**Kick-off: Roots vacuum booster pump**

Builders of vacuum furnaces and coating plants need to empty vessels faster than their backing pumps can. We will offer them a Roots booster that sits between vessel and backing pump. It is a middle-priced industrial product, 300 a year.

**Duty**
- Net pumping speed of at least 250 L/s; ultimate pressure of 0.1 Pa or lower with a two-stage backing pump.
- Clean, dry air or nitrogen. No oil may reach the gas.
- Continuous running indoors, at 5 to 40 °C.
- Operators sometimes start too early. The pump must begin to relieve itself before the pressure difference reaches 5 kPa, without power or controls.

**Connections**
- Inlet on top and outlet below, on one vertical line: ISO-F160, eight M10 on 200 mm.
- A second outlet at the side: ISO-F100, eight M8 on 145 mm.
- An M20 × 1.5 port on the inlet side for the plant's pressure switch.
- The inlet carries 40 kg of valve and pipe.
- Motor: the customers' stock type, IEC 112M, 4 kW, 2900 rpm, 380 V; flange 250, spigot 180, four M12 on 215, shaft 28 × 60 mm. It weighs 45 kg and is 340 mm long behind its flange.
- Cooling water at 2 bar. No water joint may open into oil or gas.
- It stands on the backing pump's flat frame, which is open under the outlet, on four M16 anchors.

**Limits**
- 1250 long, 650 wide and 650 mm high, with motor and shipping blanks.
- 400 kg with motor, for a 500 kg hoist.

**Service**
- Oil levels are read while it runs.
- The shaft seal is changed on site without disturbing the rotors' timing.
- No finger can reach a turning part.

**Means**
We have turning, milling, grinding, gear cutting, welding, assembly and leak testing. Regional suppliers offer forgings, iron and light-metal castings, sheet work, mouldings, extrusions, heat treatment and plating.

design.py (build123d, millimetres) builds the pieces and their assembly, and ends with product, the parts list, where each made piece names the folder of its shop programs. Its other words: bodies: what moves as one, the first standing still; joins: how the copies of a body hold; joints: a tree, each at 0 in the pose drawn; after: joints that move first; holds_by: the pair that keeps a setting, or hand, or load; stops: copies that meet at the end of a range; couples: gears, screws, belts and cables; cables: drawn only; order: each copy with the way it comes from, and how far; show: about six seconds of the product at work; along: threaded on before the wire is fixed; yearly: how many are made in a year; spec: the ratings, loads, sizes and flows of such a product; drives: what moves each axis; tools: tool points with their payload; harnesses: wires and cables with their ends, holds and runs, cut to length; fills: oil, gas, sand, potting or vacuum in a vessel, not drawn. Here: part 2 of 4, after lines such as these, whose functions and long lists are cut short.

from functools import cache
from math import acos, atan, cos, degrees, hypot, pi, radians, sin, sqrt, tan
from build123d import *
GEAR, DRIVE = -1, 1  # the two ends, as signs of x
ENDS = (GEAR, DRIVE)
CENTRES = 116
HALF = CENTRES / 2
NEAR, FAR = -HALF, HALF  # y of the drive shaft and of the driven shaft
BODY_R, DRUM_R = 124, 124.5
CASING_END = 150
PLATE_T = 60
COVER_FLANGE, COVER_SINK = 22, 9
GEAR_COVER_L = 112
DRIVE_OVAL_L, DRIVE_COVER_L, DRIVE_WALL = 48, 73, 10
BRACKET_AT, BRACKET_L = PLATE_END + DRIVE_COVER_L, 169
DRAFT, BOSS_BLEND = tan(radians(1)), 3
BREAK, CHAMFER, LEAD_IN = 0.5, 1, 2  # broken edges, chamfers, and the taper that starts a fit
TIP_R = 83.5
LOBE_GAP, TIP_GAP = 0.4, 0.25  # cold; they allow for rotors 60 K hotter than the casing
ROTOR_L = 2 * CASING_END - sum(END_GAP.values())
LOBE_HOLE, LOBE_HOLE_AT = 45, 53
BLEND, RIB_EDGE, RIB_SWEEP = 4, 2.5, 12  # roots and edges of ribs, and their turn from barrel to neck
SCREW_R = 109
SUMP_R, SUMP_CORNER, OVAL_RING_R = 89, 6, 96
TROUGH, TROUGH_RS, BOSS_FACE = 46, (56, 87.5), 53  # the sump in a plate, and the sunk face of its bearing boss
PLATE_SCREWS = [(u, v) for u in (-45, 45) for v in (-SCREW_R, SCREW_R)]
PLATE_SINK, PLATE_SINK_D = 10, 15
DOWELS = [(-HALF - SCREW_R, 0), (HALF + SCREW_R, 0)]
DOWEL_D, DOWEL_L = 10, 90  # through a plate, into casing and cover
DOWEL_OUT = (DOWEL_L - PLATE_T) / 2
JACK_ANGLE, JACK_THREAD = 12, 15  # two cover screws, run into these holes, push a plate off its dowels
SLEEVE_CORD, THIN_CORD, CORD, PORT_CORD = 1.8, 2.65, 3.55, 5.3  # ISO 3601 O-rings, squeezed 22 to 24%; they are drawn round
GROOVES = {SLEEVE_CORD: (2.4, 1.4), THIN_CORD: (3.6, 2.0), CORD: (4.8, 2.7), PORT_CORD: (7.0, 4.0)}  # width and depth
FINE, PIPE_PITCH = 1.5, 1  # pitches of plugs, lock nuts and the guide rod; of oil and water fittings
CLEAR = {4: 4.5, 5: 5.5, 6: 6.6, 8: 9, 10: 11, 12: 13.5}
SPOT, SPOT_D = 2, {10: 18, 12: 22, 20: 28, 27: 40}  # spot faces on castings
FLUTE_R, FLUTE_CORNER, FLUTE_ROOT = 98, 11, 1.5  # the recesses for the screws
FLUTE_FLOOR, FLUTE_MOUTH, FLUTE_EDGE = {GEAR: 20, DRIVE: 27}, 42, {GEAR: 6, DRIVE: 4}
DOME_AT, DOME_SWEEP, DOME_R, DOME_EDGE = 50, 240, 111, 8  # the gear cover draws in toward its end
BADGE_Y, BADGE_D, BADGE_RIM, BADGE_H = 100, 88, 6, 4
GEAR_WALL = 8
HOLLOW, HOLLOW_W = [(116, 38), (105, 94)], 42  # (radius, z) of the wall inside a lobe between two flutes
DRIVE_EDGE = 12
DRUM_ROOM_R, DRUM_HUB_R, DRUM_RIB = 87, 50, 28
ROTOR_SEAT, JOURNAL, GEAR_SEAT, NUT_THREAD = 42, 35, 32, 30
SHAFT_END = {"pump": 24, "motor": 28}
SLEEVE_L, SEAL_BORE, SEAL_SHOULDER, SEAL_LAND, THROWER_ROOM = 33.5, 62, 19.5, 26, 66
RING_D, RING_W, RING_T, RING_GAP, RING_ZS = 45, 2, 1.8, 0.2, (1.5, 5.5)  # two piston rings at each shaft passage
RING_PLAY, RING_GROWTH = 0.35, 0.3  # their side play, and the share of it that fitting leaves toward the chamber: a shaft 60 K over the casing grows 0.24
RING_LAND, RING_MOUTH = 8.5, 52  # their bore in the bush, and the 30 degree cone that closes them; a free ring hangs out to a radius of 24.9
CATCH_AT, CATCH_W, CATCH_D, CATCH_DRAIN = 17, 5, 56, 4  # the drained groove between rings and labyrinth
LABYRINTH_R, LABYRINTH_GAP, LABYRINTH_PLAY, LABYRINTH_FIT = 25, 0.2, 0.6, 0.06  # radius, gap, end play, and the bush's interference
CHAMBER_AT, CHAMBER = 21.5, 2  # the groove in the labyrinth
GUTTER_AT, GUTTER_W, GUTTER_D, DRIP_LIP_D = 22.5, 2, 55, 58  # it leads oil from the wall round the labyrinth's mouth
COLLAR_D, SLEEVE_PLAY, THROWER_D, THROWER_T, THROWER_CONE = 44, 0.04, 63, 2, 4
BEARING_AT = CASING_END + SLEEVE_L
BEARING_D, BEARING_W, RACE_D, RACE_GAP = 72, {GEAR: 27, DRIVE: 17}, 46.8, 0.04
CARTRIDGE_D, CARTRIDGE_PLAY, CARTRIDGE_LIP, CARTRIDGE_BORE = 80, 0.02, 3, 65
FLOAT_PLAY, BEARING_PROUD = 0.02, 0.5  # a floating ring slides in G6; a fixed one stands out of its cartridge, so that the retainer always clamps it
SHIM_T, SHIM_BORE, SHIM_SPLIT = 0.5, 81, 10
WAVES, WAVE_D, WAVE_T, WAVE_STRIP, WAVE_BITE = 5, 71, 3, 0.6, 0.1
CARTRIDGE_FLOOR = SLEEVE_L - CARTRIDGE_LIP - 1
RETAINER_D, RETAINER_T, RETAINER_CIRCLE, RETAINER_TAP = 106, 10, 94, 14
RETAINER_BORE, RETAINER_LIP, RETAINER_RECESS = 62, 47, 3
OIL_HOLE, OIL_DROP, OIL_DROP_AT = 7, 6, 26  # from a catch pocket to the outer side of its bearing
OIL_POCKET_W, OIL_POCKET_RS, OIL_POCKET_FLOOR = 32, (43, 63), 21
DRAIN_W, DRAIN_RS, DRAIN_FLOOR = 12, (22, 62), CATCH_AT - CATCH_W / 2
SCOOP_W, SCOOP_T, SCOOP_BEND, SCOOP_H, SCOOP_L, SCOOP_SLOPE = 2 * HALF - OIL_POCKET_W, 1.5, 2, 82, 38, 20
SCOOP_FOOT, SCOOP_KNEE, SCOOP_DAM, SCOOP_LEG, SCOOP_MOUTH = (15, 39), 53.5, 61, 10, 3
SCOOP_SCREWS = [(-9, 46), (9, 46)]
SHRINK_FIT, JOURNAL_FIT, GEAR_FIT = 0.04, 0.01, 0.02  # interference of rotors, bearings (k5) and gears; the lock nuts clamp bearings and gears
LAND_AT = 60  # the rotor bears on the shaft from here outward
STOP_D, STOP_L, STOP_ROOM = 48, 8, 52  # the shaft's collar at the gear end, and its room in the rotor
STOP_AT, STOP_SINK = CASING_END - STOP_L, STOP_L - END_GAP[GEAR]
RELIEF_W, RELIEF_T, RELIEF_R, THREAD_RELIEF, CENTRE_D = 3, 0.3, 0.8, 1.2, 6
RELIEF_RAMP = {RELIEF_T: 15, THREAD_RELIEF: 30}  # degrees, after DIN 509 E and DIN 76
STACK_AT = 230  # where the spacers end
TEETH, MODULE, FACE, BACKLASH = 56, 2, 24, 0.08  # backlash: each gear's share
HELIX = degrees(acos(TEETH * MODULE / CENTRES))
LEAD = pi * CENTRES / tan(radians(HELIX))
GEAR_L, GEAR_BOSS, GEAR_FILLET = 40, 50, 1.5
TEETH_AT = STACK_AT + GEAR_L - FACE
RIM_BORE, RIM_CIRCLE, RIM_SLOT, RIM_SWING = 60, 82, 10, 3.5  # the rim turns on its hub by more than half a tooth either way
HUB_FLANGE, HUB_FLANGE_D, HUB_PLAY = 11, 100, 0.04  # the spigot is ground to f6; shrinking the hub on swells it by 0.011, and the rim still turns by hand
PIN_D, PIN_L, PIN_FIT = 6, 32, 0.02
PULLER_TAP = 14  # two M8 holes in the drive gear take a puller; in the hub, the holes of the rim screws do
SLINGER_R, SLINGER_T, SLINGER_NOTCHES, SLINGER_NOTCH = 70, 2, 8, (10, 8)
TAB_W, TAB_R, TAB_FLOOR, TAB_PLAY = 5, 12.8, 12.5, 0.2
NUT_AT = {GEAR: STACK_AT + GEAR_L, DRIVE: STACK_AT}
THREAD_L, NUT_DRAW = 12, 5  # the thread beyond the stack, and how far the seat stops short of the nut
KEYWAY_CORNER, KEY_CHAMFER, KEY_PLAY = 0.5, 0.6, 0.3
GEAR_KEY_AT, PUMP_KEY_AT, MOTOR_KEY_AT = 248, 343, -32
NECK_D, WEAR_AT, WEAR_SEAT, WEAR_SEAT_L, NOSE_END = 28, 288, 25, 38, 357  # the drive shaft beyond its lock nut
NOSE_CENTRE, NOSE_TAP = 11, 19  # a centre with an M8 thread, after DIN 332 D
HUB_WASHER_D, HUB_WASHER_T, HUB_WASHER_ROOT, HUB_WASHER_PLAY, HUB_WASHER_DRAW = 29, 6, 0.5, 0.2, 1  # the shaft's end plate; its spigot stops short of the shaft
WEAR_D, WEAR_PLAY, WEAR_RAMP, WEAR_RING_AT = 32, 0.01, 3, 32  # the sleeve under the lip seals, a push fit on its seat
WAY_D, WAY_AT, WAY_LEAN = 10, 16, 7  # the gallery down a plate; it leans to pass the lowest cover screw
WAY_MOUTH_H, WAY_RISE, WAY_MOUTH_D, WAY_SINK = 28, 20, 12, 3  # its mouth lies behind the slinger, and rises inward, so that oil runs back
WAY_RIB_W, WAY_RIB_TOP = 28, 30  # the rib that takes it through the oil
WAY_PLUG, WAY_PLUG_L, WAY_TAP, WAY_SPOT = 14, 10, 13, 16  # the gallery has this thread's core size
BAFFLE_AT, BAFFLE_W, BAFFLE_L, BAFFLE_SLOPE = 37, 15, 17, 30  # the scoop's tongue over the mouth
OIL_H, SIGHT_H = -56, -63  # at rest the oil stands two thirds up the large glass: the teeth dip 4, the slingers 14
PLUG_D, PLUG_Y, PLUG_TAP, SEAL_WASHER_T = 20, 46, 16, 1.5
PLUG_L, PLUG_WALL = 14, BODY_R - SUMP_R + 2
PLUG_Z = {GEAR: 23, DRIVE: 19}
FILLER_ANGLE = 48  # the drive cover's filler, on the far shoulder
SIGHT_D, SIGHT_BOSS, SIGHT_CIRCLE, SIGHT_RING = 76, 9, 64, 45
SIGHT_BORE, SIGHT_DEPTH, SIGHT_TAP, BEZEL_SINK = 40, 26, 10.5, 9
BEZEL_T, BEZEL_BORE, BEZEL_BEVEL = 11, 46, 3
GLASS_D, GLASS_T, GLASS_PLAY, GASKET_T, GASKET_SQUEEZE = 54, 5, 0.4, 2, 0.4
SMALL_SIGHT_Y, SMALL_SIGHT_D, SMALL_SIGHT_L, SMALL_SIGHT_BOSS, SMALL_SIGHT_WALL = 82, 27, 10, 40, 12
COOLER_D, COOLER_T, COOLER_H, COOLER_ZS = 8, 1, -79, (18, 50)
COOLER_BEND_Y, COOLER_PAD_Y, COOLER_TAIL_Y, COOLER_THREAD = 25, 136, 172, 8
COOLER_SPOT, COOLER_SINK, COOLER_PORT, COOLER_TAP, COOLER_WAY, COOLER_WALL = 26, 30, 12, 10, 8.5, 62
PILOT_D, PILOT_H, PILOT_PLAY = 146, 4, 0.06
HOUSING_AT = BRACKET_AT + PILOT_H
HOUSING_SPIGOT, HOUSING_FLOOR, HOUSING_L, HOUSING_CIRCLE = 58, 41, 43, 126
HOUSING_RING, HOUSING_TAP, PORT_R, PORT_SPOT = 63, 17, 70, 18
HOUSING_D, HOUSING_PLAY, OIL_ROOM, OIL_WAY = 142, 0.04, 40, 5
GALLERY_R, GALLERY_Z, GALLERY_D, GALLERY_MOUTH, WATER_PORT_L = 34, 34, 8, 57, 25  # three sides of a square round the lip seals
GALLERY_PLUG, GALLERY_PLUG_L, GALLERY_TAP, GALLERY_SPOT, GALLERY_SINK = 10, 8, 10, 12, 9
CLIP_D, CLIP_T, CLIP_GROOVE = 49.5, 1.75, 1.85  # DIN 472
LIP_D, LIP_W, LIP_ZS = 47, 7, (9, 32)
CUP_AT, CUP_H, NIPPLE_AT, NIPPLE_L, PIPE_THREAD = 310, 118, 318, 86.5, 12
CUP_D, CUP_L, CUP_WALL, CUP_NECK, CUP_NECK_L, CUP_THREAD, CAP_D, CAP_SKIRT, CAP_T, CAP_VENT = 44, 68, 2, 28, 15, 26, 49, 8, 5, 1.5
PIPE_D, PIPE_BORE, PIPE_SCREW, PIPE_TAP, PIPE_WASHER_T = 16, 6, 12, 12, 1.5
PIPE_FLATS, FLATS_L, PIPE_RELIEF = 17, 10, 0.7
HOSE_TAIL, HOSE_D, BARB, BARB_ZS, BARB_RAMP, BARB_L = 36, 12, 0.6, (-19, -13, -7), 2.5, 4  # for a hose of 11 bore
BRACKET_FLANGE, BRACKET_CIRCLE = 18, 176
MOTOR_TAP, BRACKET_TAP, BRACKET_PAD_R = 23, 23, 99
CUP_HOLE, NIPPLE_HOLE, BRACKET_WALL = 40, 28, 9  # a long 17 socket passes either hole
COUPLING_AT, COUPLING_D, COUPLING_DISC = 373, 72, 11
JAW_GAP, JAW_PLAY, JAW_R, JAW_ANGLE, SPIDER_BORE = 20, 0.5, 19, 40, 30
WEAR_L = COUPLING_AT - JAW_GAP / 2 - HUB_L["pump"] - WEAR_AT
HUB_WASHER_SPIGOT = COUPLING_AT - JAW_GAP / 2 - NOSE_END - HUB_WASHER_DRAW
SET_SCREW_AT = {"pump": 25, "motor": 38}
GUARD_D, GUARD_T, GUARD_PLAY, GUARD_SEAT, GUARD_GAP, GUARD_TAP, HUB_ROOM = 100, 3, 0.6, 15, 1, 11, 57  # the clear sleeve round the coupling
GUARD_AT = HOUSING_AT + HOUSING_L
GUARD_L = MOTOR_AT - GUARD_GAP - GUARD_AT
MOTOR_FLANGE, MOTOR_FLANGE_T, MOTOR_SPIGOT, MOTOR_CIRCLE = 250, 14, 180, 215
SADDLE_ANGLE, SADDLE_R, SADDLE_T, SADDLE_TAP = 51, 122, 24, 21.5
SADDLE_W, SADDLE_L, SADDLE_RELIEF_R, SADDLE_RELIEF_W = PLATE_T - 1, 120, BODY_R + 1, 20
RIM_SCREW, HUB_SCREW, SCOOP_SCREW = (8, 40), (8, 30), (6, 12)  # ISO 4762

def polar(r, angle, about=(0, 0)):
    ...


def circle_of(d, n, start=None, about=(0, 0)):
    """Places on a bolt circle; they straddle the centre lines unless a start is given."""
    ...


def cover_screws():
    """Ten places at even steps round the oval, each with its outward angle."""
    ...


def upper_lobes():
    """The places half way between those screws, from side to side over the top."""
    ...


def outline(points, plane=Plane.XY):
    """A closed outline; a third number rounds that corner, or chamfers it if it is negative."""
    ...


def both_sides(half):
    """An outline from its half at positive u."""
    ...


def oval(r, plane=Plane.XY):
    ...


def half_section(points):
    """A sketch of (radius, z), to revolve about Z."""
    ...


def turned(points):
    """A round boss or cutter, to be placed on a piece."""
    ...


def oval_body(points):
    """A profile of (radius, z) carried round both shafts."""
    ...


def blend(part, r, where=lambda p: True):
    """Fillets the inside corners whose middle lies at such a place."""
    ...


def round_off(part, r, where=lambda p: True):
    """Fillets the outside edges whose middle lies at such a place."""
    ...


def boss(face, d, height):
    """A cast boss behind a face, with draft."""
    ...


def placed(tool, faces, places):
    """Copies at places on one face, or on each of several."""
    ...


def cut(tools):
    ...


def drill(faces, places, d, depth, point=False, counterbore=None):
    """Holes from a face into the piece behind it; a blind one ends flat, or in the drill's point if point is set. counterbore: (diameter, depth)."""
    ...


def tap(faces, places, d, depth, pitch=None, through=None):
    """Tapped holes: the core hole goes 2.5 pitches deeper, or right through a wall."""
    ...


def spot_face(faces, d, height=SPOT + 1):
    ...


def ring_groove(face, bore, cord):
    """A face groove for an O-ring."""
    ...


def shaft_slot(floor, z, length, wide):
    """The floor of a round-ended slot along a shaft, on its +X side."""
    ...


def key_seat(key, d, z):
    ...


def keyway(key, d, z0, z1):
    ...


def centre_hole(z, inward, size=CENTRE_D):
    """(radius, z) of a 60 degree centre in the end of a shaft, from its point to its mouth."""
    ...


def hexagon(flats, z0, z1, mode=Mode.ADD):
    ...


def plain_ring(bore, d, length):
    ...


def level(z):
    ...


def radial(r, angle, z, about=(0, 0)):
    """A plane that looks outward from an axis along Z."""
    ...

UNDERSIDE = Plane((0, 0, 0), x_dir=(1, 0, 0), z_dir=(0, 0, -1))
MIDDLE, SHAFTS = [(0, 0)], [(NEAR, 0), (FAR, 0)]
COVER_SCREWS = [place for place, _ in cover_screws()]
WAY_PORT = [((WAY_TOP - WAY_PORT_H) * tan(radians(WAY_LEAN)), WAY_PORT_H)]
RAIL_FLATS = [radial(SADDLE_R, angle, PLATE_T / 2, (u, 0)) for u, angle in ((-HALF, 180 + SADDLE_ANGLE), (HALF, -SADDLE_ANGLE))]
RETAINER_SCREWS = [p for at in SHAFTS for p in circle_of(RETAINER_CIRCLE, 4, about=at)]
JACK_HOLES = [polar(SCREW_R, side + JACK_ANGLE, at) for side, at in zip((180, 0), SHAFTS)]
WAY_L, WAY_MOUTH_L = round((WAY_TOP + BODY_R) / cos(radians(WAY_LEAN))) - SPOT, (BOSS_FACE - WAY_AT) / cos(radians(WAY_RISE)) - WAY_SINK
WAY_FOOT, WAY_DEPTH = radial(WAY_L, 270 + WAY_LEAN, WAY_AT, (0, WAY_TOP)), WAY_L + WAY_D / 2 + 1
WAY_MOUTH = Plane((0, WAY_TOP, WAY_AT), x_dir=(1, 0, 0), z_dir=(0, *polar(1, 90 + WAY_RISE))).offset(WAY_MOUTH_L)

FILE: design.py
@cache
def oil_trough(stock=0):
    """The sump's hollow in a plate, round the bearing bosses and over the pump-out way's rib."""
    floor = level(PLATE_T - TROUGH)
    with BuildPart() as part:
        extrude(oval(TROUGH_RS[1], floor), TROUGH + stock, taper=-2)
        extrude(oval(TROUGH_RS[0], floor), TROUGH + stock, taper=2, mode=Mode.SUBTRACT)
        rib = Plane(WAY_FOOT.origin - (0, 0, WAY_AT), x_dir=-WAY_FOOT.y_dir, z_dir=WAY_FOOT.z_dir)
        flank = [(WAY_RIB_W, 0), (WAY_RIB_W, PLATE_T - TROUGH), (WAY_RIB_W / 2 + BLEND, PLATE_T - TROUGH, SUMP_CORNER + 1), (WAY_RIB_W / 2 - BLEND / 2, WAY_RIB_TOP, WAY_D)]
        extrude(outline(both_sides(flank), rib), -BODY_R, dir=rib.z_dir, mode=Mode.SUBTRACT)
        round_off(part, SUMP_CORNER, lambda p: p.Z < BOSS_FACE)
        extrude(oval(TROUGH_RS[0], level(BOSS_FACE + stock)), PLATE_T - BOSS_FACE)
    return part.part


def oil_ways():
    """(corners, floor) of the catch pocket above each bearing, and of the drain under its thrower and bush."""
    ways = ((OIL_POCKET_W, *OIL_POCKET_RS, OIL_POCKET_FLOOR), (DRAIN_W, -DRAIN_RS[1], -DRAIN_RS[0], DRAIN_FLOOR))
    return [([(u + side * wide / 2, v, DRAIN_W / 2 - BREAK) for side, v in ((-1, low), (1, low), (1, high), (-1, high))], floor) for u, _ in SHAFTS for wide, low, high, floor in ways]


def make_bearing_plate():
    seat, face = CARTRIDGE_FLOOR, level(PLATE_T)
    r, chamber, rb = SEAL_BORE / 2, THROWER_ROOM / 2, CARTRIDGE_D / 2
    bore = turned([(0, 0), (r, 0), (r, SEAL_SHOULDER), (chamber, SEAL_SHOULDER), (chamber, seat), (rb, seat), (rb, BOSS_FACE - CHAMFER), (rb + CHAMFER, BOSS_FACE), (0, BOSS_FACE)])
    wide, deep = GROOVES[CORD]
    with BuildPart() as part:
        extrude(oval(BODY_R), PLATE_T)  # flush with casing and cover
        cut(oil_trough())
        cut(placed(bore, Plane.XY, SHAFTS))
        for corners, floor in oil_ways():
            extrude(outline(corners, level(floor)), PLATE_T, dir=(0, 0, 1), mode=Mode.SUBTRACT)
        with BuildSketch(*RAIL_FLATS):
            Rectangle(2 * PLATE_T, SADDLE_L)
        extrude(amount=SADDLE_T, mode=Mode.SUBTRACT)
        with BuildSketch(Plane.XY, face.offset(-deep)):  # an O-ring groove in each face
            SlotCenterToCenter(CENTRES, 2 * OVAL_RING_R + wide)
            SlotCenterToCenter(CENTRES, 2 * OVAL_RING_R - wide, mode=Mode.SUBTRACT)
        extrude(amount=deep, dir=(0, 0, 1), mode=Mode.SUBTRACT)
        drill(face, COVER_SCREWS, CLEAR[10], PLATE_T)
        drill(face, PLATE_SCREWS, CLEAR[8], PLATE_T, counterbore=(PLATE_SINK_D, PLATE_SINK))
        drill(face, DOWELS, DOWEL_D, PLATE_T)
        drill(face, JACK_HOLES, 10, PLATE_T, counterbore=(CLEAR[10], PLATE_T - JACK_THREAD))  # M10
        tap(level(BOSS_FACE), RETAINER_SCREWS + SCOOP_SCREWS, 6, RETAINER_TAP)
        tap(RAIL_FLATS, MIDDLE, 12, SADDLE_TAP)
        spot_face([WAY_FOOT], WAY_SPOT, 2 * SPOT)  # the pump-out way: plugged gallery, mouth, and port to the casing
        tap(WAY_FOOT, MIDDLE, WAY_PLUG, WAY_TAP, FINE, through=WAY_DEPTH)
        spot_face([WAY_MOUTH], WAY_MOUTH_D, 2 * WAY_SINK)
        drill(WAY_MOUTH, MIDDLE, WAY_D, WAY_MOUTH_L)
        drill(UNDERSIDE, [(u, -v) for u, v in WAY_PORT], WAY_D, WAY_AT)
    return part.part


def make_oil_scoop():
    """Its hood turns the slinger's spray back onto the bearing boss, and drips on the gears; its foot dams that oil and leads it to both catch pockets.
    Its tongue keeps splash and drips from the pump-out way's mouth."""
    middle, half, window = SCOOP_BEND + SCOOP_T / 2, SCOOP_W / 2, SCOOP_W - 2 * SCOOP_LEG
    with BuildPart() as part:
        with BuildLine(Plane.YZ):
            Line((SCOOP_FOOT[1], SCOOP_T / 2), (SCOOP_H, SCOOP_T / 2))
            bend = CenterArc((SCOOP_H, SCOOP_T + SCOOP_BEND), middle, -90, 90 + SCOOP_SLOPE)
            hood = PolarLine(bend @ 1, SCOOP_L, 90 + SCOOP_SLOPE)
        with BuildSketch(Plane((0, SCOOP_FOOT[1], SCOOP_T / 2), x_dir=(1, 0, 0), z_dir=(0, 1, 0))):
            Rectangle(SCOOP_W, SCOOP_T)
        sweep()
        mouth = [polar(side * SCOOP_T, SCOOP_SLOPE, tuple(hood @ (SCOOP_MOUTH / SCOOP_L))[1:]) for side in (1, -1)]
        extrude(outline([(SCOOP_DAM, -SCOOP_T), (SUMP_R, -SCOOP_T), *mouth, (SCOOP_DAM, 2 * SCOOP_T)], Plane.YZ), window / 2, both=True, mode=Mode.SUBTRACT)
        for side in (-1, 1):  # the foot stands between the retainers
            extrude(outline([(side * SCOOP_FOOT[0], SCOOP_FOOT[1]), (side * half, SCOOP_FOOT[1]), (side * half, SCOOP_KNEE)]), SCOOP_T, dir=(0, 0, 1), mode=Mode.SUBTRACT)
        with BuildLine(Plane.YZ):
            Line((SCOOP_FOOT[1], SCOOP_T / 2), (BAFFLE_AT, SCOOP_T / 2))
            bend = CenterArc((BAFFLE_AT, SCOOP_T + SCOOP_BEND), middle, -90, -BAFFLE_SLOPE)
            PolarLine(bend @ 1, BAFFLE_L, 180 - BAFFLE_SLOPE)
        with BuildSketch(Plane((0, SCOOP_FOOT[1], SCOOP_T / 2), x_dir=(1, 0, 0), z_dir=(0, 1, 0))):
            Rectangle(BAFFLE_W, SCOOP_T)
        sweep()
        drill(level(SCOOP_T), SCOOP_SCREWS, CLEAR[6], SCOOP_T)
    return part.part


def flutes(end):
    """The recesses in which a cover's screws lie."""
    floor, mouth = FLUTE_FLOOR[end] / 2, FLUTE_MOUTH / 2
    with BuildPart() as flute:
        section = outline([(BODY_R + BLEND, mouth), (FLUTE_R, floor, FLUTE_CORNER), (FLUTE_R, -floor, FLUTE_CORNER), (BODY_R + BLEND, -mouth)], level(COVER_FLANGE))
        extrude(section, GEAR_COVER_L, dir=(0, 0, 1), taper=-1)
        fillet(flute.edges().group_by(Axis.Z)[0], FLUTE_ROOT)
    return [Pos(*place) * Rot(0, 0, angle) * Pos(-SCREW_R, 0) * flute.part for place, angle in cover_screws()]


def plug_faces(end):
    """The spot faces of a cover's filler and drain."""
    z, r, beside = PLUG_Z[end], BODY_R - SPOT, (end * PLUG_Y, 0)
    return [radial(r, 90, z, beside) if end == GEAR else radial(r, FILLER_ANGLE, z, (FAR, 0)), radial(r, 270, z, beside)]


def cover_holes(end):
    """Screw and dowel holes, filler and drain."""
    drill(level(COVER_FLANGE), COVER_SCREWS, CLEAR[10], COVER_FLANGE, counterbore=(SPOT_D[10], COVER_SINK))
    drill(UNDERSIDE, DOWELS, DOWEL_D, DOWEL_OUT + 1, point=True)
    spot_face(plug_faces(end), SPOT_D[PLUG_D])
    tap(plug_faces(end), MIDDLE, PLUG_D, PLUG_TAP, FINE, through=PLUG_WALL)  # DIN 908, M20 x 1.5


SIGHT_FACE = Plane((HALF, SIGHT_H, GEAR_COVER_L + SIGHT_BOSS))
BEZEL_SCREWS = circle_of(SIGHT_CIRCLE, 6)
COOLER_FACES = [radial(COOLER_PAD_Y, 180, z, (0, COOLER_H)) for z in COOLER_ZS]


@cache
def gear_cover_outside(stock=0):
    """stock: what the casting carries on the sight glass's boss."""
    rim, dish = BADGE_D / 2, BADGE_D / 2 - BADGE_RIM
    badge = turned([(0, 0), (rim + 4, 0), (rim + 4, 1), (rim + 1.5, 1, 2), (rim, BADGE_H + 1, 1.5), (dish, BADGE_H + 1, 1.5), (dish - 1.5, 2, 2), (0, 2)])
    with BuildPart() as part:
        add(oval_body([(BODY_R, 0), (BODY_R - DOME_AT * DRAFT, DOME_AT, DOME_SWEEP), (DOME_R, GEAR_COVER_L, DOME_EDGE)]))
        cut(flutes(GEAR))
        round_off(part, FLUTE_EDGE[GEAR], lambda p: p.Z > 1)
        add(boss(SIGHT_FACE, SIGHT_D, SIGHT_BOSS + GEAR_WALL))
        blend(part, BLEND)
        if stock:
            extrude(part.faces().sort_by(Axis.Z)[-1], stock, taper=2)
        add(Pos(-BADGE_Y, 0, GEAR_COVER_L - 1) * badge)  # a plain pad for the badge
    return part.part


@cache
def gear_sump():
    """The room for the gears; above the oil it is cored out into the lobes, for even walls."""
    roof = GEAR_COVER_L - GEAR_WALL
    with BuildPart() as hollow:
        extrude(outline([*[(*p, SUMP_CORNER + 2) for p in HOLLOW], *[(HALF, z) for _, z in reversed(HOLLOW)]], Plane.XZ), HOLLOW_W / 2, both=True)
        round_off(hollow, SUMP_CORNER, lambda p: p.X > HALF + 1)
    with BuildPart() as part:
        add(oval_body([(SUMP_R, 0), (SUMP_R - roof * DRAFT, roof, SUMP_CORNER)]))
        add([Pos(*place) * Rot(0, 0, angle) * Pos(-SCREW_R, 0) * hollow.part for place, angle in upper_lobes()])
        blend(part, BOSS_BLEND)
    return part.part


def make_gear_cover():
    with BuildPart() as part:
        add(gear_cover_outside())
        cut(gear_sump())
        cover_holes(GEAR)
        drill(SIGHT_FACE, MIDDLE, SIGHT_BORE, SIGHT_DEPTH)
        ring_groove(SIGHT_FACE, SIGHT_RING, THIN_CORD)
        tap(SIGHT_FACE, BEZEL_SCREWS, 4, SIGHT_TAP)
        spot_face(COOLER_FACES, COOLER_SPOT, COOLER_SINK)
        tap(COOLER_FACES, MIDDLE, COOLER_PORT, COOLER_TAP, PIPE_PITCH)
        drill(COOLER_FACES, MIDDLE, COOLER_WAY, COOLER_WALL)
    return part.part


SMALL_SIGHT_FACE = Plane((SMALL_SIGHT_Y, OIL_H, DRIVE_OVAL_L - SPOT))


@cache
def drive_cover_outside(stock=0):
    """An oval cap, and on it the drum that takes the bracket. stock: what the casting carries on the drum's end."""
    top, pilot = DRIVE_COVER_L + stock, (PILOT_D - PILOT_PLAY) / 2 + stock
    with BuildPart() as part:
        add(oval_body([(BODY_R, 0), (BODY_R - DRIVE_OVAL_L * DRAFT, DRIVE_OVAL_L, DRIVE_EDGE)]))
        add(Pos(NEAR, 0) * turned([(0, 0), (DRUM_R, 0), (DRUM_R - top * DRAFT, top), (0, top)]))
        blend(part, BLEND)
        cut(flutes(DRIVE))
        round_off(part, FLUTE_EDGE[DRIVE], lambda p: 1 < p.Z < top - 0.1)
        with BuildSketch(level(top)):
            with Locations((NEAR, 0)):
                Circle(pilot)
        extrude(amount=PILOT_H, taper=3 if stock else 0)
    return part.part


@cache
def drive_sump():
    """The room for the slinger and the lock nuts; four ribs in the drum take the screws of bracket and seal housing."""
    roof, top, sight = DRIVE_OVAL_L - DRIVE_WALL, DRIVE_COVER_L - DRIVE_WALL, SMALL_SIGHT_BOSS / 2
    with BuildPart() as drum:
        with BuildSketch() as plan:
            Circle(DRUM_ROOM_R)
            with PolarLocations(DRUM_ROOM_R, len(BRACKET_SCREWS), 45):
                SlotOverall(2 * (DRUM_ROOM_R - DRUM_HUB_R), DRUM_RIB, mode=Mode.SUBTRACT)
            fillet([v for v in plan.vertices() if hypot(v.X, v.Y) > DRUM_ROOM_R - 1 and abs(v.Y) > 1], SUMP_CORNER + 2)
        extrude(amount=top)
        fillet(drum.edges().group_by(Axis.Z)[-1], SUMP_CORNER)
    with BuildPart() as part:
        add(oval_body([(SUMP_R, 0), (SUMP_R - roof * DRAFT, roof, SUMP_CORNER)]))
        add(SMALL_SIGHT_FACE * turned([(0, -SPOT), (sight + BOSS_BLEND, -SPOT), (sight, -SMALL_SIGHT_WALL, SPOT), (0, -SMALL_SIGHT_WALL)]), mode=Mode.SUBTRACT)
        round_off(part, SPOT, lambda p: p.Z > 1)
        add(Pos(NEAR, 0) * drum.part)
    return part.part


PILOT_FACE = Plane((NEAR, 0, DRIVE_COVER_L + PILOT_H))
HOUSING_SCREWS, BRACKET_SCREWS = circle_of(HOUSING_CIRCLE, 4), circle_of(BRACKET_CIRCLE, 4)


def make_drive_cover():
    with BuildPart() as part:
        add(drive_cover_outside())
        cut(drive_sump())
        drill(PILOT_FACE, MIDDLE, HOUSING_SPIGOT, PILOT_H + DRIVE_WALL)
        chamfer(part.faces().sort_by(Axis.Z)[-1].edges(), BREAK)
        cover_holes(DRIVE)
        tap(PILOT_FACE, HOUSING_SCREWS, 8, HOUSING_TAP)
        tap(PILOT_FACE.offset(-PILOT_H), BRACKET_SCREWS, 12, BRACKET_TAP)
        spot_face([SMALL_SIGHT_FACE], SPOT_D[SMALL_SIGHT_D])
        drill(SMALL_SIGHT_FACE, MIDDLE, SMALL_SIGHT_D, SMALL_SIGHT_WALL)  # M27 x 1.5
    return part.part


def make_sight_bezel():
    r, window, glass, recess = SIGHT_D / 2, BEZEL_BORE / 2, (GLASS_D + GLASS_PLAY) / 2, GLASS_T + GASKET_T - GASKET_SQUEEZE
    with BuildPart() as part:
        revolve(half_section([(glass, 0), (r, 0), (r, BEZEL_T, -CHAMFER), (window, BEZEL_T, -BEZEL_BEVEL), (window, recess), (glass, recess)]))
        with Locations(level(BEZEL_T)):
            with Locations(*BEZEL_SCREWS):
                CounterSinkHole(CLEAR[4] / 2, BEZEL_SINK / 2, counter_sink_angle=90)
    return part.part


def make_sight_glass():
    with BuildPart() as part:
        with BuildSketch():
            Circle(GLASS_D / 2)
        extrude(amount=GLASS_T)
    return part.part


def make_sight_gasket():
    return plain_ring(BEZEL_BORE, GLASS_D, GASKET_T)


def make_cooling_tube():
    """A hairpin under the gears' oil; its legs lie along X."""
    r, leg = (COOLER_ZS[1] - COOLER_ZS[0]) / 2, COOLER_TAIL_Y - COOLER_BEND_Y
    with BuildPart() as part:
        with BuildLine():
            Line((leg, -r), (0, -r))
            ThreePointArc((0, -r), (-r, 0), (0, r))
            Line((0, r), (leg, r))
        with BuildSketch(Plane((leg, -r, 0), z_dir=(1, 0, 0))):
            Circle(COOLER_D / 2)
            Circle(COOLER_D / 2 - COOLER_T, mode=Mode.SUBTRACT)
        sweep()
    return part.part


# ---- Rotors, shafts and gears: Z along the shaft; lobes and keys lie on X
def rotor_section(less=LOBE_GAP / 2):
    """Circular tips, and the waists that the other rotor's tips generate, less half the gap."""
    centre = (TIP_R**2 - HALF**2) / (2 * TIP_R - sqrt(2) * HALF)
    lobe, waist = TIP_R - centre, []
    for angle in range(45, 136, 3):
        pitch_point = Vector(*polar(HALF, angle))
        other = pitch_point * 2 + Vector(*polar(centre, 2 * angle + 90))
        waist.append(other + (pitch_point - other).normalized() * (lobe + less))
    with BuildSketch() as sketch:
        with BuildLine():
            for side in (1, -1):
                Spline(*[p * side for p in waist])
                ThreePointArc(waist[-1] * side, (-side * (TIP_R - less), 0), waist[0] * -side)
        make_face()
    return sketch.face()


def make_rotor():
    """It has no keyway, and so is the same on both sides of its axis; the shrink fit carries over 1000 N m, against the motor's 29."""
    with BuildPart() as part:
        with BuildSketch():
            add(rotor_section())
            Circle(ROTOR_SEAT / 2, mode=Mode.SUBTRACT)
            with Locations((-LOBE_HOLE_AT, 0), (LOBE_HOLE_AT, 0)):
                Circle(LOBE_HOLE / 2, mode=Mode.SUBTRACT)
        extrude(amount=ROTOR_L)
        drill(UNDERSIDE, MIDDLE, STOP_ROOM, STOP_SINK)  # it is shrunk on against the shaft's collar
        chamfer(part.edges().filter_by(GeomType.CIRCLE).group_by(SortBy.RADIUS)[0].sort_by(Axis.Z)[0], CHAMFER)
    return part.part


def relief(r, at, deep=RELIEF_T, way=1):
    """(radius, station) of the undercut in which wheel or threading tool runs out, from its shoulder on."""
    ramp = deep / tan(radians(RELIEF_RAMP[deep]))
    return [(r - deep, at, RELIEF_R), (r - deep, at + way * (RELIEF_W - ramp)), (r, at + way * RELIEF_W)]


def shaft_seats(end):
    """(diameter, from, to) of the ground seats for rotor, bearing and gear."""
    rotor, journal, last = ROTOR_SEAT + SHRINK_FIT, JOURNAL + JOURNAL_FIT, NUT_AT[end] - NUT_DRAW
    if end == DRIVE:
        return [(rotor, LAND_AT, CASING_END), (journal, CASING_END, last)]
    return [(rotor, LAND_AT, STOP_AT - RELIEF_W), (journal, CASING_END, STACK_AT - LEAD_IN), (GEAR_SEAT, STACK_AT - LEAD_IN, last)]


def shaft_end(end):
    """(radius, station) from the waist under the rotor to the end of the lock nut's thread."""
    (land, _, _), *seats = shaft_seats(end)
    thread, tip = NUT_THREAD / 2, NUT_AT[end] + THREAD_L
    steps = [(ROTOR_SEAT / 2 - RELIEF_T, LAND_AT - LEAD_IN), (land / 2, LAND_AT)]
    if end == GEAR:  # the collar that the rotor seats on
        steps += [*reversed(relief(land / 2, STOP_AT, way=-1)), (STOP_D / 2, STOP_AT)]
        steps += [(STOP_D / 2, CASING_END - CHAMFER), (STOP_D / 2 - CHAMFER, CASING_END)]
    else:
        steps += [(land / 2, CASING_END - LEAD_IN), (land / 2 - BREAK, CASING_END)]
    for size, start, stop in seats:
        steps += relief(size / 2, start) + [(size / 2, stop - CHAMFER), (size / 2 - BREAK, stop)]
    return steps + relief(thread, stop, THREAD_RELIEF) + [(thread, tip - CHAMFER), (thread - CHAMFER, tip)]


def shaft_slots(tabs):
    """The floors of the gear's key seat, and of the slots for the tabs of washers and slingers; tabs: (from, to) at each end."""
    slots = [shaft_slot(TAB_FLOOR, end * ((a + b) / 2 - BREAK), b - a + TAB_W + 2 * BREAK, TAB_W) for end, (a, b) in zip(ENDS, tabs)]
    return [key_seat("gear", GEAR_SEAT, -GEAR_KEY_AT), *slots]


def drive_shaft_slots():
    return [*shaft_slots([(STACK_AT, NUT_AT[GEAR] + THREAD_L), (NUT_AT[DRIVE], WEAR_AT)]), key_seat("pump", SHAFT_END["pump"], PUMP_KEY_AT)]


def driven_shaft_slots():
    return shaft_slots([(NUT_AT[end], NUT_AT[end] + THREAD_L) for end in ENDS])


def shaft(slots, nose=(), centre=CENTRE_D):
    profile = [(r, -s, *corner) for r, s, *corner in reversed(shaft_end(GEAR))] + shaft_end(DRIVE) + list(nose)
    with BuildPart() as part:
        revolve(half_section([*centre_hole(profile[0][1], 1), *profile, *reversed(centre_hole(profile[-1][1], -1, centre))]))
        for floor in slots:
            with BuildPart(mode=Mode.SUBTRACT) as slot:
                extrude(floor, ROTOR_SEAT / 2)
                fillet(slot.edges().group_by(Axis.X)[0], KEYWAY_CORNER)
    return part.part


NOSE = [(WEAR_SEAT, WEAR_AT, WEAR_AT + WEAR_SEAT_L), (SHAFT_END["pump"], WEAR_AT + WEAR_SEAT_L + LEAD_IN, NOSE_END)]  # the seats of wear sleeve and coupling


def make_drive_shaft():
    """The coupling's seat is the smaller, so that the sleeve's O-ring passes over the key seat."""
    (seat, shoulder, ramp), (size, start, tip) = NOSE
    nose = [(NECK_D / 2, shoulder), *relief(seat / 2, shoulder), (seat / 2, ramp), (size / 2, start), (size / 2, tip - LEAD_IN), (size / 2 - CHAMFER, tip)]
    with BuildPart() as part:
        add(shaft(drive_shaft_slots(), nose, NOSE_CENTRE))
        tap(level(tip), MIDDLE, HUB_SCREW[0], NOSE_TAP)
    return part.part


def make_driven_shaft():
    return shaft(driven_shaft_slots())


def make_wear_sleeve():
    """The renewable track of both lip seals. The hub screw clamps it between the coupling and the shaft's shoulder."""
    r, bore, (wide, deep) = WEAR_D / 2, (WEAR_SEAT + WEAR_PLAY) / 2, GROOVES[SLEEVE_CORD]
    track = [(r - CHAMFER, 0), (r, WEAR_RAMP), (r, WEAR_L - WEAR_RAMP), (r - CHAMFER, WEAR_L)]
    groove = [(bore, WEAR_RING_AT + wide), (WEAR_SEAT / 2 + deep, WEAR_RING_AT + wide), (WEAR_SEAT / 2 + deep, WEAR_RING_AT), (bore, WEAR_RING_AT)]
    with BuildPart() as part:
        revolve(half_section([(bore, 0, -BREAK), *track, (bore, WEAR_L, -BREAK), *groove]))
    return part.part


def make_hub_washer():
    """A thick end plate, centred in the pump hub's bore. Its screw, at 22 N m, clamps hub and wear sleeve with 15 kN; the hub's set screw is tightened after it."""
    bore, spigot, r = CLEAR[HUB_SCREW[0]] / 2, (SHAFT_END["pump"] - HUB_WASHER_PLAY) / 2, HUB_WASHER_D / 2
    with BuildPart() as part:
        revolve(half_section([(bore, -HUB_WASHER_SPIGOT), (spigot, -HUB_WASHER_SPIGOT, -BREAK), (spigot, 0, HUB_WASHER_ROOT), (r, 0), (r, HUB_WASHER_T, -BREAK), (bore, HUB_WASHER_T)]))
    return part.part


def make_seal_sleeve():
    """From the chamber outward: two piston ring grooves, an edge that flings creeping oil into the bush's catch groove, a labyrinth, and the thrower."""
    bore, collar, land = (JOURNAL + SLEEVE_PLAY) / 2, COLLAR_D / 2, RING_D / 2 - LABYRINTH_GAP
    groove = lambda r, z, wide: [(r, z), (r - CHAMBER, z), (r - CHAMBER, z + wide), (r, z + wide)]
    rings = [p for z in RING_ZS for p in groove(land, z, RING_W + RING_PLAY)]
    labyrinth = [(land, CATCH_AT), (LABYRINTH_R, CATCH_AT), *groove(LABYRINTH_R, CHAMBER_AT, CHAMBER), (LABYRINTH_R, SEAL_LAND + LABYRINTH_PLAY)]
    thrower = [(THROWER_D / 2, SEAL_LAND + LABYRINTH_PLAY), (THROWER_D / 2, SEAL_LAND + THROWER_T), (collar, SEAL_LAND + THROWER_T + THROWER_CONE)]
    with BuildPart() as part:
        revolve(half_section([(bore, 0, -CHAMFER), (land, 0), *rings, *labyrinth, *thrower, (collar, SLEEVE_L, -BREAK), (bore, SLEEVE_L, -BREAK)]))
    return part.part


BUSH_DRAIN = radial((SEAL_BORE + LABYRINTH_FIT) / 2, 270, CATCH_AT)


def make_labyrinth_bush():
    """The piston rings spring out against its bore and stand still. It is pressed in with its drain hole down."""
    fit, collar, land, z0, z1 = (SEAL_BORE + LABYRINTH_FIT) / 2, (THROWER_ROOM - BREAK) / 2, LABYRINTH_R + LABYRINTH_GAP, CATCH_AT - CATCH_W / 2, CATCH_AT + CATCH_W / 2
    bores = [(RING_D / 2, LABYRINTH_GAP), (RING_D / 2, RING_LAND), (RING_MOUTH / 2, z0), (CATCH_D / 2, z0), (CATCH_D / 2, z1), (land, z1), (land, SEAL_LAND, -BREAK)]
    gutter = [(DRIP_LIP_D / 2, SEAL_LAND), (DRIP_LIP_D / 2, GUTTER_AT + GUTTER_W), (GUTTER_D / 2, GUTTER_AT + GUTTER_W), (GUTTER_D / 2, GUTTER_AT)]
    with BuildPart() as part:
        revolve(half_section([*bores, *gutter, (collar, GUTTER_AT), (collar, SEAL_SHOULDER), (fit, SEAL_SHOULDER), (fit, LEAD_IN), (fit - BREAK, LABYRINTH_GAP)]))
        drill(BUSH_DRAIN, MIDDLE, CATCH_DRAIN, CATCH_DRAIN)
    return part.part


OIL_HOLES, RETAINER_HOLES, CARTRIDGE_JACKS = circle_of(RETAINER_CIRCLE, 1, 90), circle_of(RETAINER_CIRCLE, 4), circle_of(RETAINER_CIRCLE, 2, 0)
CARTRIDGE_L, FLOATING_L, FLANGE_AT = BEARING_W[GEAR] - BEARING_PROUD, BEARING_W[GEAR] + RETAINER_T, BOSS_FACE - SLEEVE_L  # from a bearing's inner side
SPRING_FLOOR = BEARING_W[DRIVE] + WAVE_T
DROP_FACE = radial(RETAINER_D / 2, 90, OIL_DROP_AT)


def flanged_spigot(start, flange, top):
    """(radius, z) of what enters a plate's bore, and of its flange."""
    fit, r = (CARTRIDGE_D - CARTRIDGE_PLAY) / 2, RETAINER_D / 2
    return [(fit - BREAK, start), (fit, start + LEAD_IN), *reversed(relief(fit, flange, way=-1)), (r, flange, -BREAK), (r, top, -BREAK)]


def make_bearing_cartridge():
    """It holds a fixed bearing, and with it the rotor, on the shims under its flange. Two M6 screws in the flange jack it off them."""
    seat, lip = BEARING_D / 2, CARTRIDGE_BORE / 2
    inside = [(seat, CARTRIDGE_L, -BREAK), (seat, LEAD_IN), (seat + RELIEF_T, LEAD_IN), (seat + RELIEF_T, 0), (lip, 0), (lip, -CARTRIDGE_LIP)]
    with BuildPart() as part:
        revolve(half_section(flanged_spigot(-CARTRIDGE_LIP, FLANGE_AT + SHIM_T, CARTRIDGE_L) + inside))
        for places, size in ((RETAINER_HOLES, CLEAR[6]), (OIL_HOLES, OIL_HOLE), (CARTRIDGE_JACKS, 6)):
            drill(level(CARTRIDGE_L), places, size, CARTRIDGE_L - FLANGE_AT)
    return part.part


def oil_channel():
    """The floor of the way down a fixed retainer's inner face."""
    with BuildSketch(mode=Mode.PRIVATE) as sketch:
        SlotCenterToCenter((RETAINER_CIRCLE - RETAINER_BORE + OIL_HOLE) / 2, OIL_HOLE, rotation=90)
    return Pos(0, (RETAINER_CIRCLE + RETAINER_BORE - OIL_HOLE) / 4, RETAINER_RECESS) * sketch.face()


def make_fixed_retainer():
    """Its four screws, at 5 N m, clamp outer ring, cartridge and shims with 16 kN. Its lip sends the oil through the bearing."""
    r, bore, lip = RETAINER_D / 2, RETAINER_BORE / 2, RETAINER_LIP / 2
    with BuildPart() as part:
        revolve(half_section([(bore, 0), (r, 0, -BREAK), (r, RETAINER_T, -BREAK), (lip, RETAINER_T), (lip, RETAINER_RECESS), (bore, RETAINER_RECESS)]))
        drill(level(RETAINER_T), RETAINER_HOLES, CLEAR[6], RETAINER_T)
        extrude(oil_channel(), RETAINER_RECESS, dir=(0, 0, -1), mode=Mode.SUBTRACT)
    return part.part


def make_floating_retainer():
    """A cup in which the floating bearing slides against its wave spring. Its lip sends the oil through the bearing."""
    seat, bore, lip, room = (BEARING_D + FLOAT_PLAY) / 2, RETAINER_BORE / 2, RETAINER_LIP / 2, BEARING_W[GEAR] + RETAINER_RECESS
    undercut = [(seat + RELIEF_T, SPRING_FLOOR), (seat + RELIEF_T, SPRING_FLOOR - LEAD_IN), (seat, SPRING_FLOOR - LEAD_IN)]
    with BuildPart() as part:
        revolve(half_section([*flanged_spigot(-CHAMFER, FLANGE_AT, FLOATING_L), (lip, FLOATING_L), (lip, room), (bore, room), (bore, SPRING_FLOOR), *undercut, (seat, -CHAMFER, -CHAMFER)]))
        drill(level(FLOATING_L), RETAINER_HOLES, CLEAR[6], FLOATING_L - FLANGE_AT)
        drill(UNDERSIDE.offset(-FLANGE_AT), [(u, -v) for u, v in OIL_HOLES], OIL_HOLE, OIL_HOLE, point=True)
        drill(DROP_FACE, MIDDLE, OIL_DROP, (RETAINER_D - RETAINER_BORE) / 2 + 1)
    return part.part


def make_bearing_shim():
    """Half a ring. Chosen from 0.2 to 0.8 thick, a pair sets the rotor's gap at the gear end; they slip in beside the fitted cartridge."""
    with BuildPart() as part:
        add(plain_ring(SHIM_BORE, RETAINER_D, SHIM_T))
        split(bisect_by=Plane((0, SHIM_SPLIT / 2, 0), z_dir=(0, 1, 0)))
        drill(level(SHIM_T), RETAINER_HOLES[:2], CLEAR[6], SHIM_T)
        drill(level(SHIM_T), OIL_HOLES, OIL_HOLE, SHIM_T)
    return part.part

def spacer(end):
    """From a bearing's inner ring to the gear or slinger."""
    with BuildPart() as part:
        add(plain_ring(JOURNAL + SLEEVE_PLAY, COLLAR_D, STACK_AT - BEARING_AT - BEARING_W[end]))
        chamfer(part.edges().filter_by(GeomType.CIRCLE), BREAK)
    return part.part


def make_short_spacer():
    return spacer(GEAR)


def make_long_spacer():
    return spacer(DRIVE)


def helical_teeth(hand, start):
    """Involute teeth, 20 degrees square to the helix; the first is centred on the angle start at z = 0. The blank trims their tips."""
    pressure = atan(tan(radians(20)) / cos(radians(HELIX)))
    base, root, tip = HALF * cos(pressure), HALF - 1.25 * MODULE, HALF + 1.1 * MODULE
    involute = lambda a: tan(a) - a
    half = lambda r: degrees(pi / 2 / TEETH - BACKLASH / CENTRES + involute(pressure) - involute(acos(base / r)))
    radii = (root, (root + tip) / 2, tip)
    with BuildSketch() as sketch:
        with BuildLine():
            for k in range(TEETH):
                a, step = start + 360 * k / TEETH, 360 / TEETH
                ThreePointArc(*[polar(r, a - half(r)) for r in radii])
                ThreePointArc(polar(tip, a - half(tip)), polar(tip, a), polar(tip, a + half(tip)))
                ThreePointArc(*[polar(r, a + half(r)) for r in reversed(radii)])
                Line(polar(root, a + half(root)), polar(root, a + step - half(root)))
        make_face()
    return Solid.extrude_linear_with_rotation(sketch.face(), (0, 0, 0), (0, 0, FACE), hand * 360 * FACE / LEAD)


def chamfered_bore(d, start):
    r = d / 2
    revolve(half_section([(0, start), (r + BREAK, start), (r, start + BREAK), (r, FACE - BREAK), (r + BREAK, FACE), (0, FACE)]), mode=Mode.SUBTRACT)


HUB_START, GEAR_START = STACK_AT - TEETH_AT, STACK_AT + SLINGER_T - TEETH_AT  # the bosses reach back from the teeth


def gear_blank(bore, start=0, boss=()):
    tip = HALF + MODULE
    with BuildPart() as part:
        revolve(half_section([(0, start), *boss, (tip, 0, -CHAMFER), (tip, FACE, -CHAMFER), (0, FACE)]))
        chamfered_bore(bore, start)
    return part.part


def drive_gear_blank():
    r = GEAR_BOSS / 2
    return gear_blank(GEAR_SEAT - GEAR_FIT, GEAR_START, [(r, GEAR_START, -CHAMFER), (r, 0, GEAR_FILLET)])  # shrunk on


def gear_rim_blank():
    return gear_blank(RIM_BORE)


RIM_SCREWS, RIM_DOWELS, PULLER_HOLES = circle_of(RIM_CIRCLE, 4), circle_of(RIM_CIRCLE, 2), circle_of(RIM_CIRCLE, 2, 0)


def make_drive_gear():
    with BuildPart() as part:
        add(helical_teeth(1, 0))
        with BuildSketch():
            Circle(GEAR_BOSS / 2 + 2 * GEAR_FILLET)
        extrude(amount=GEAR_START)
        add(drive_gear_blank(), mode=Mode.INTERSECT)
        keyway("gear", GEAR_SEAT, GEAR_START, FACE)
        tap(level(FACE), PULLER_HOLES, 8, PULLER_TAP)
    return part.part


def rim_slots():
    with BuildSketch(mode=Mode.PRIVATE) as sketch:
        with PolarLocations(RIM_CIRCLE / 2, len(RIM_SCREWS), 45):
            SlotCenterToCenter(round(RIM_CIRCLE * radians(RIM_SWING)), RIM_SLOT, rotation=90)
    return sketch.faces()


def make_gear_rim():
    """It goes on cold and from outside, once the shafts carry the drive gear and the hub. It is turned against feelers between the lobes, clamped with 330 N m, and dowelled."""
    with BuildPart() as part:
        add(gear_rim_blank())
        add(helical_teeth(-1, 180 / TEETH), mode=Mode.INTERSECT)
        extrude(rim_slots(), FACE, dir=(0, 0, 1), mode=Mode.SUBTRACT)
        drill(level(FACE), RIM_DOWELS, PIN_D, FACE)
    return part.part


def make_gear_hub():
    """Its flange passes the drive gear's teeth. The dowel holes are reamed through the timed rim; at an overhaul a quarter turn of the rim finds fresh metal."""
    fit, r, boss = (RIM_BORE - HUB_PLAY) / 2, HUB_FLANGE_D / 2, GEAR_BOSS / 2
    flange = [(boss, HUB_START, -CHAMFER), (boss, -HUB_FLANGE, GEAR_FILLET), (r, -HUB_FLANGE, -BREAK), (r, 0, -BREAK)]
    with BuildPart() as part:
        revolve(half_section([(0, HUB_START), *flange, *relief(fit, 0), (fit, FACE - LEAD_IN), (fit - BREAK, FACE), (0, FACE)]))
        chamfered_bore(GEAR_SEAT - GEAR_FIT, HUB_START)  # shrunk on
        keyway("gear", GEAR_SEAT, HUB_START, FACE)
        drill(Plane.XY, RIM_SCREWS, RIM_SCREW[0], HUB_FLANGE)  # M8
        drill(Plane.XY, RIM_DOWELS, PIN_D - PIN_FIT, HUB_FLANGE)
    return part.part


def tabbed_disc(r, t, notches, notch, start=0, seat=NUT_THREAD):
    """A notched disc whose inner tab lies in the shaft's slot."""
    with BuildPart() as part:
        with BuildSketch():
            Circle(r)
            Circle((seat + TAB_PLAY) / 2, mode=Mode.SUBTRACT)
            with Locations((seat / 2, 0)):
                Rectangle(seat - 2 * TAB_R, TAB_W - TAB_PLAY)
            with PolarLocations(r, notches, start):
                Rectangle(2 * notch[0], notch[1], mode=Mode.SUBTRACT)
        extrude(amount=t)
    return part.part


def make_oil_slinger():
    return tabbed_disc(SLINGER_R, SLINGER_T, SLINGER_NOTCHES, SLINGER_NOTCH)


def make_gear_slinger():
    """It runs between the bearings and the gears, under the scoop."""
    return tabbed_disc(SLINGER_R, SLINGER_T, SLINGER_NOTCHES, SLINGER_NOTCH, seat=GEAR_SEAT)


# ---- Shaft seal and motor bracket
STEM_L, PIPE_CORNER = CUP_H - PORT_R - PIPE_WASHER_T, round(PIPE_FLATS / cos(pi / 6)) / 2
OIL_PORT = radial(PORT_R, 90, CUP_AT - HOUSING_AT)
WATER_PORTS = [radial(PORT_R, angle, NIPPLE_AT - HOUSING_AT) for angle in (270, 0)]
GALLERIES = [radial(GALLERY_MOUTH, side + turn, GALLERY_Z, polar(GALLERY_R, side)) for side, turn in ((225, -90), (135, 90), (45, 90))]
GALLERY_L, OIL_PORT_L = GALLERY_MOUTH + GALLERY_R, PORT_R - OIL_ROOM / 2 + 1
NOSE_R, GUARD_SCREW_AT = (GUARD_D - GUARD_PLAY) / 2 - GUARD_T, COUPLING_AT - JAW_GAP / 2 - SET_SCREW_AT["pump"]
GUARD_TAPS = [radial(NOSE_R, angle, GUARD_SCREW_AT - HOUSING_AT) for angle in (0, 180)]  # they face the bracket's windows; a key reaches the hub's set screw through either
GUARD_HOLES = [radial(GUARD_D / 2, angle, GUARD_SCREW_AT - GUARD_AT) for angle in (0, 180)]
GUARD_KEY_HOLE = radial(GUARD_D / 2, 0, COUPLING_AT + JAW_GAP / 2 + SET_SCREW_AT["motor"] - GUARD_AT)  # for the motor hub's set screw


def make_seal_housing():
    """Two lip seals with oil between them; its nose carries the coupling guard. The water runs three quarters round in solid iron, and every mouth of its way opens to the air."""
    lip, room, spigot, body = LIP_D / 2, OIL_ROOM / 2, (HOUSING_SPIGOT - HOUSING_PLAY) / 2, HOUSING_D / 2
    inner, outer = LIP_ZS
    outside = [(spigot - BREAK, -DRIVE_WALL), (spigot, CHAMFER - DRIVE_WALL), (spigot, 0), (body, 0, -BREAK), (body, HOUSING_L, -BREAK)]
    nose = [(NOSE_R, HOUSING_L), (NOSE_R, HOUSING_L + GUARD_SEAT, -CHAMFER), (HUB_ROOM / 2, HOUSING_L + GUARD_SEAT, -CHAMFER), (HUB_ROOM / 2, HOUSING_FLOOR)]
    seats = [(lip + BREAK, HOUSING_FLOOR), (lip, HOUSING_FLOOR - LEAD_IN), (lip, outer), (room, outer), (room, inner + LIP_W), (lip, inner + LIP_W)]
    clip = [(lip, inner), (CLIP_D / 2, inner), (CLIP_D / 2, inner - CLIP_GROOVE), (lip, inner - CLIP_GROOVE), (lip, LEAD_IN - DRIVE_WALL), (lip + BREAK, -DRIVE_WALL)]
    with BuildPart() as part:
        revolve(half_section(outside + nose + seats + clip))
        ring_groove(UNDERSIDE, HOUSING_RING, THIN_CORD)
        drill(UNDERSIDE, HOUSING_SCREWS, CLEAR[8], HOUSING_L)
        spot_face([OIL_PORT, *WATER_PORTS], PORT_SPOT, SPOT)
        tap([OIL_PORT, *WATER_PORTS], MIDDLE, PIPE_SCREW, PIPE_TAP, PIPE_PITCH)
        drill(OIL_PORT, MIDDLE, OIL_WAY, OIL_PORT_L)
        drill(WATER_PORTS, MIDDLE, PIPE_SCREW - PIPE_PITCH, WATER_PORT_L, point=True)
        spot_face(GALLERIES, GALLERY_SPOT, GALLERY_SINK)
        tap(GALLERIES, MIDDLE, GALLERY_PLUG, GALLERY_TAP, PIPE_PITCH)
        for mouth in GALLERIES:
            drill(mouth, MIDDLE, GALLERY_D, GALLERY_L, point=True)
        tap(GUARD_TAPS, MIDDLE, 5, GUARD_TAP, through=NOSE_R - HUB_ROOM / 2 + 1)
    return part.part


def make_coupling_guard():
    with BuildPart() as part:
        add(plain_ring(GUARD_D - 2 * GUARD_T, GUARD_D, GUARD_L))
        drill([*GUARD_HOLES, GUARD_KEY_HOLE], MIDDLE, CLEAR[5], GUARD_T + 1)
    return part.part


def pipe_end(z, outward, length=PIPE_THREAD):
    """(radius, z) of an M12 x 1 stud end, from its shoulder to its bore."""
    r, root = PIPE_SCREW / 2, PIPE_SCREW / 2 - PIPE_RELIEF
    steps = [(PIPE_D / 2, 0), (root, 0), (root, LEAD_IN), (r, LEAD_IN), (r, length - PIPE_RELIEF), (root, length), (PIPE_BORE / 2, length)]
    return [(u, z + outward * v) for u, v in steps]


def pipe(shoulder, end):
    """A drilled bar with a stud end below z = 0. Its hexagon lies in the bracket's wall, where a long socket reaches it from outside."""
    head = [(PIPE_D / 2, shoulder - FLATS_L - LEAD_IN), (PIPE_CORNER, shoulder - FLATS_L), (PIPE_CORNER, shoulder - CHAMFER)]
    with BuildPart() as part:
        revolve(half_section([*reversed(pipe_end(0, -1)), *head, *end]))
        hexagon(PIPE_FLATS, -PIPE_THREAD, end[-1][1], Mode.INTERSECT)
    return part.part


def make_oil_stem():
    """The cup's plastic foot seals on its upper shoulder."""
    return pipe(STEM_L, pipe_end(STEM_L, 1, CUP_THREAD))


def make_water_nipple():
    crest, root = HOSE_D / 2, HOSE_D / 2 - BARB
    barbs = [p for z in BARB_ZS for p in ((crest, z), (root, z + BARB_RAMP), (root, z + BARB_L), (crest, z + BARB_L))]
    tail = [(PIPE_D / 2, -HOSE_TAIL), (crest, CHAMFER - HOSE_TAIL), *barbs, (crest, -CHAMFER), (root, 0), (PIPE_BORE / 2, 0)]
    return pipe(NIPPLE_L - HOSE_TAIL, [(r, NIPPLE_L + z) for r, z in tail])


MOTOR_HOLES = circle_of(MOTOR_CIRCLE, 4)
BRACKET_HOLES = [(radial(BODY_R + 1, 90, CUP_AT - BRACKET_AT), CUP_HOLE), (radial(BODY_R + 1, 270, NIPPLE_AT - BRACKET_AT), NIPPLE_HOLE)]
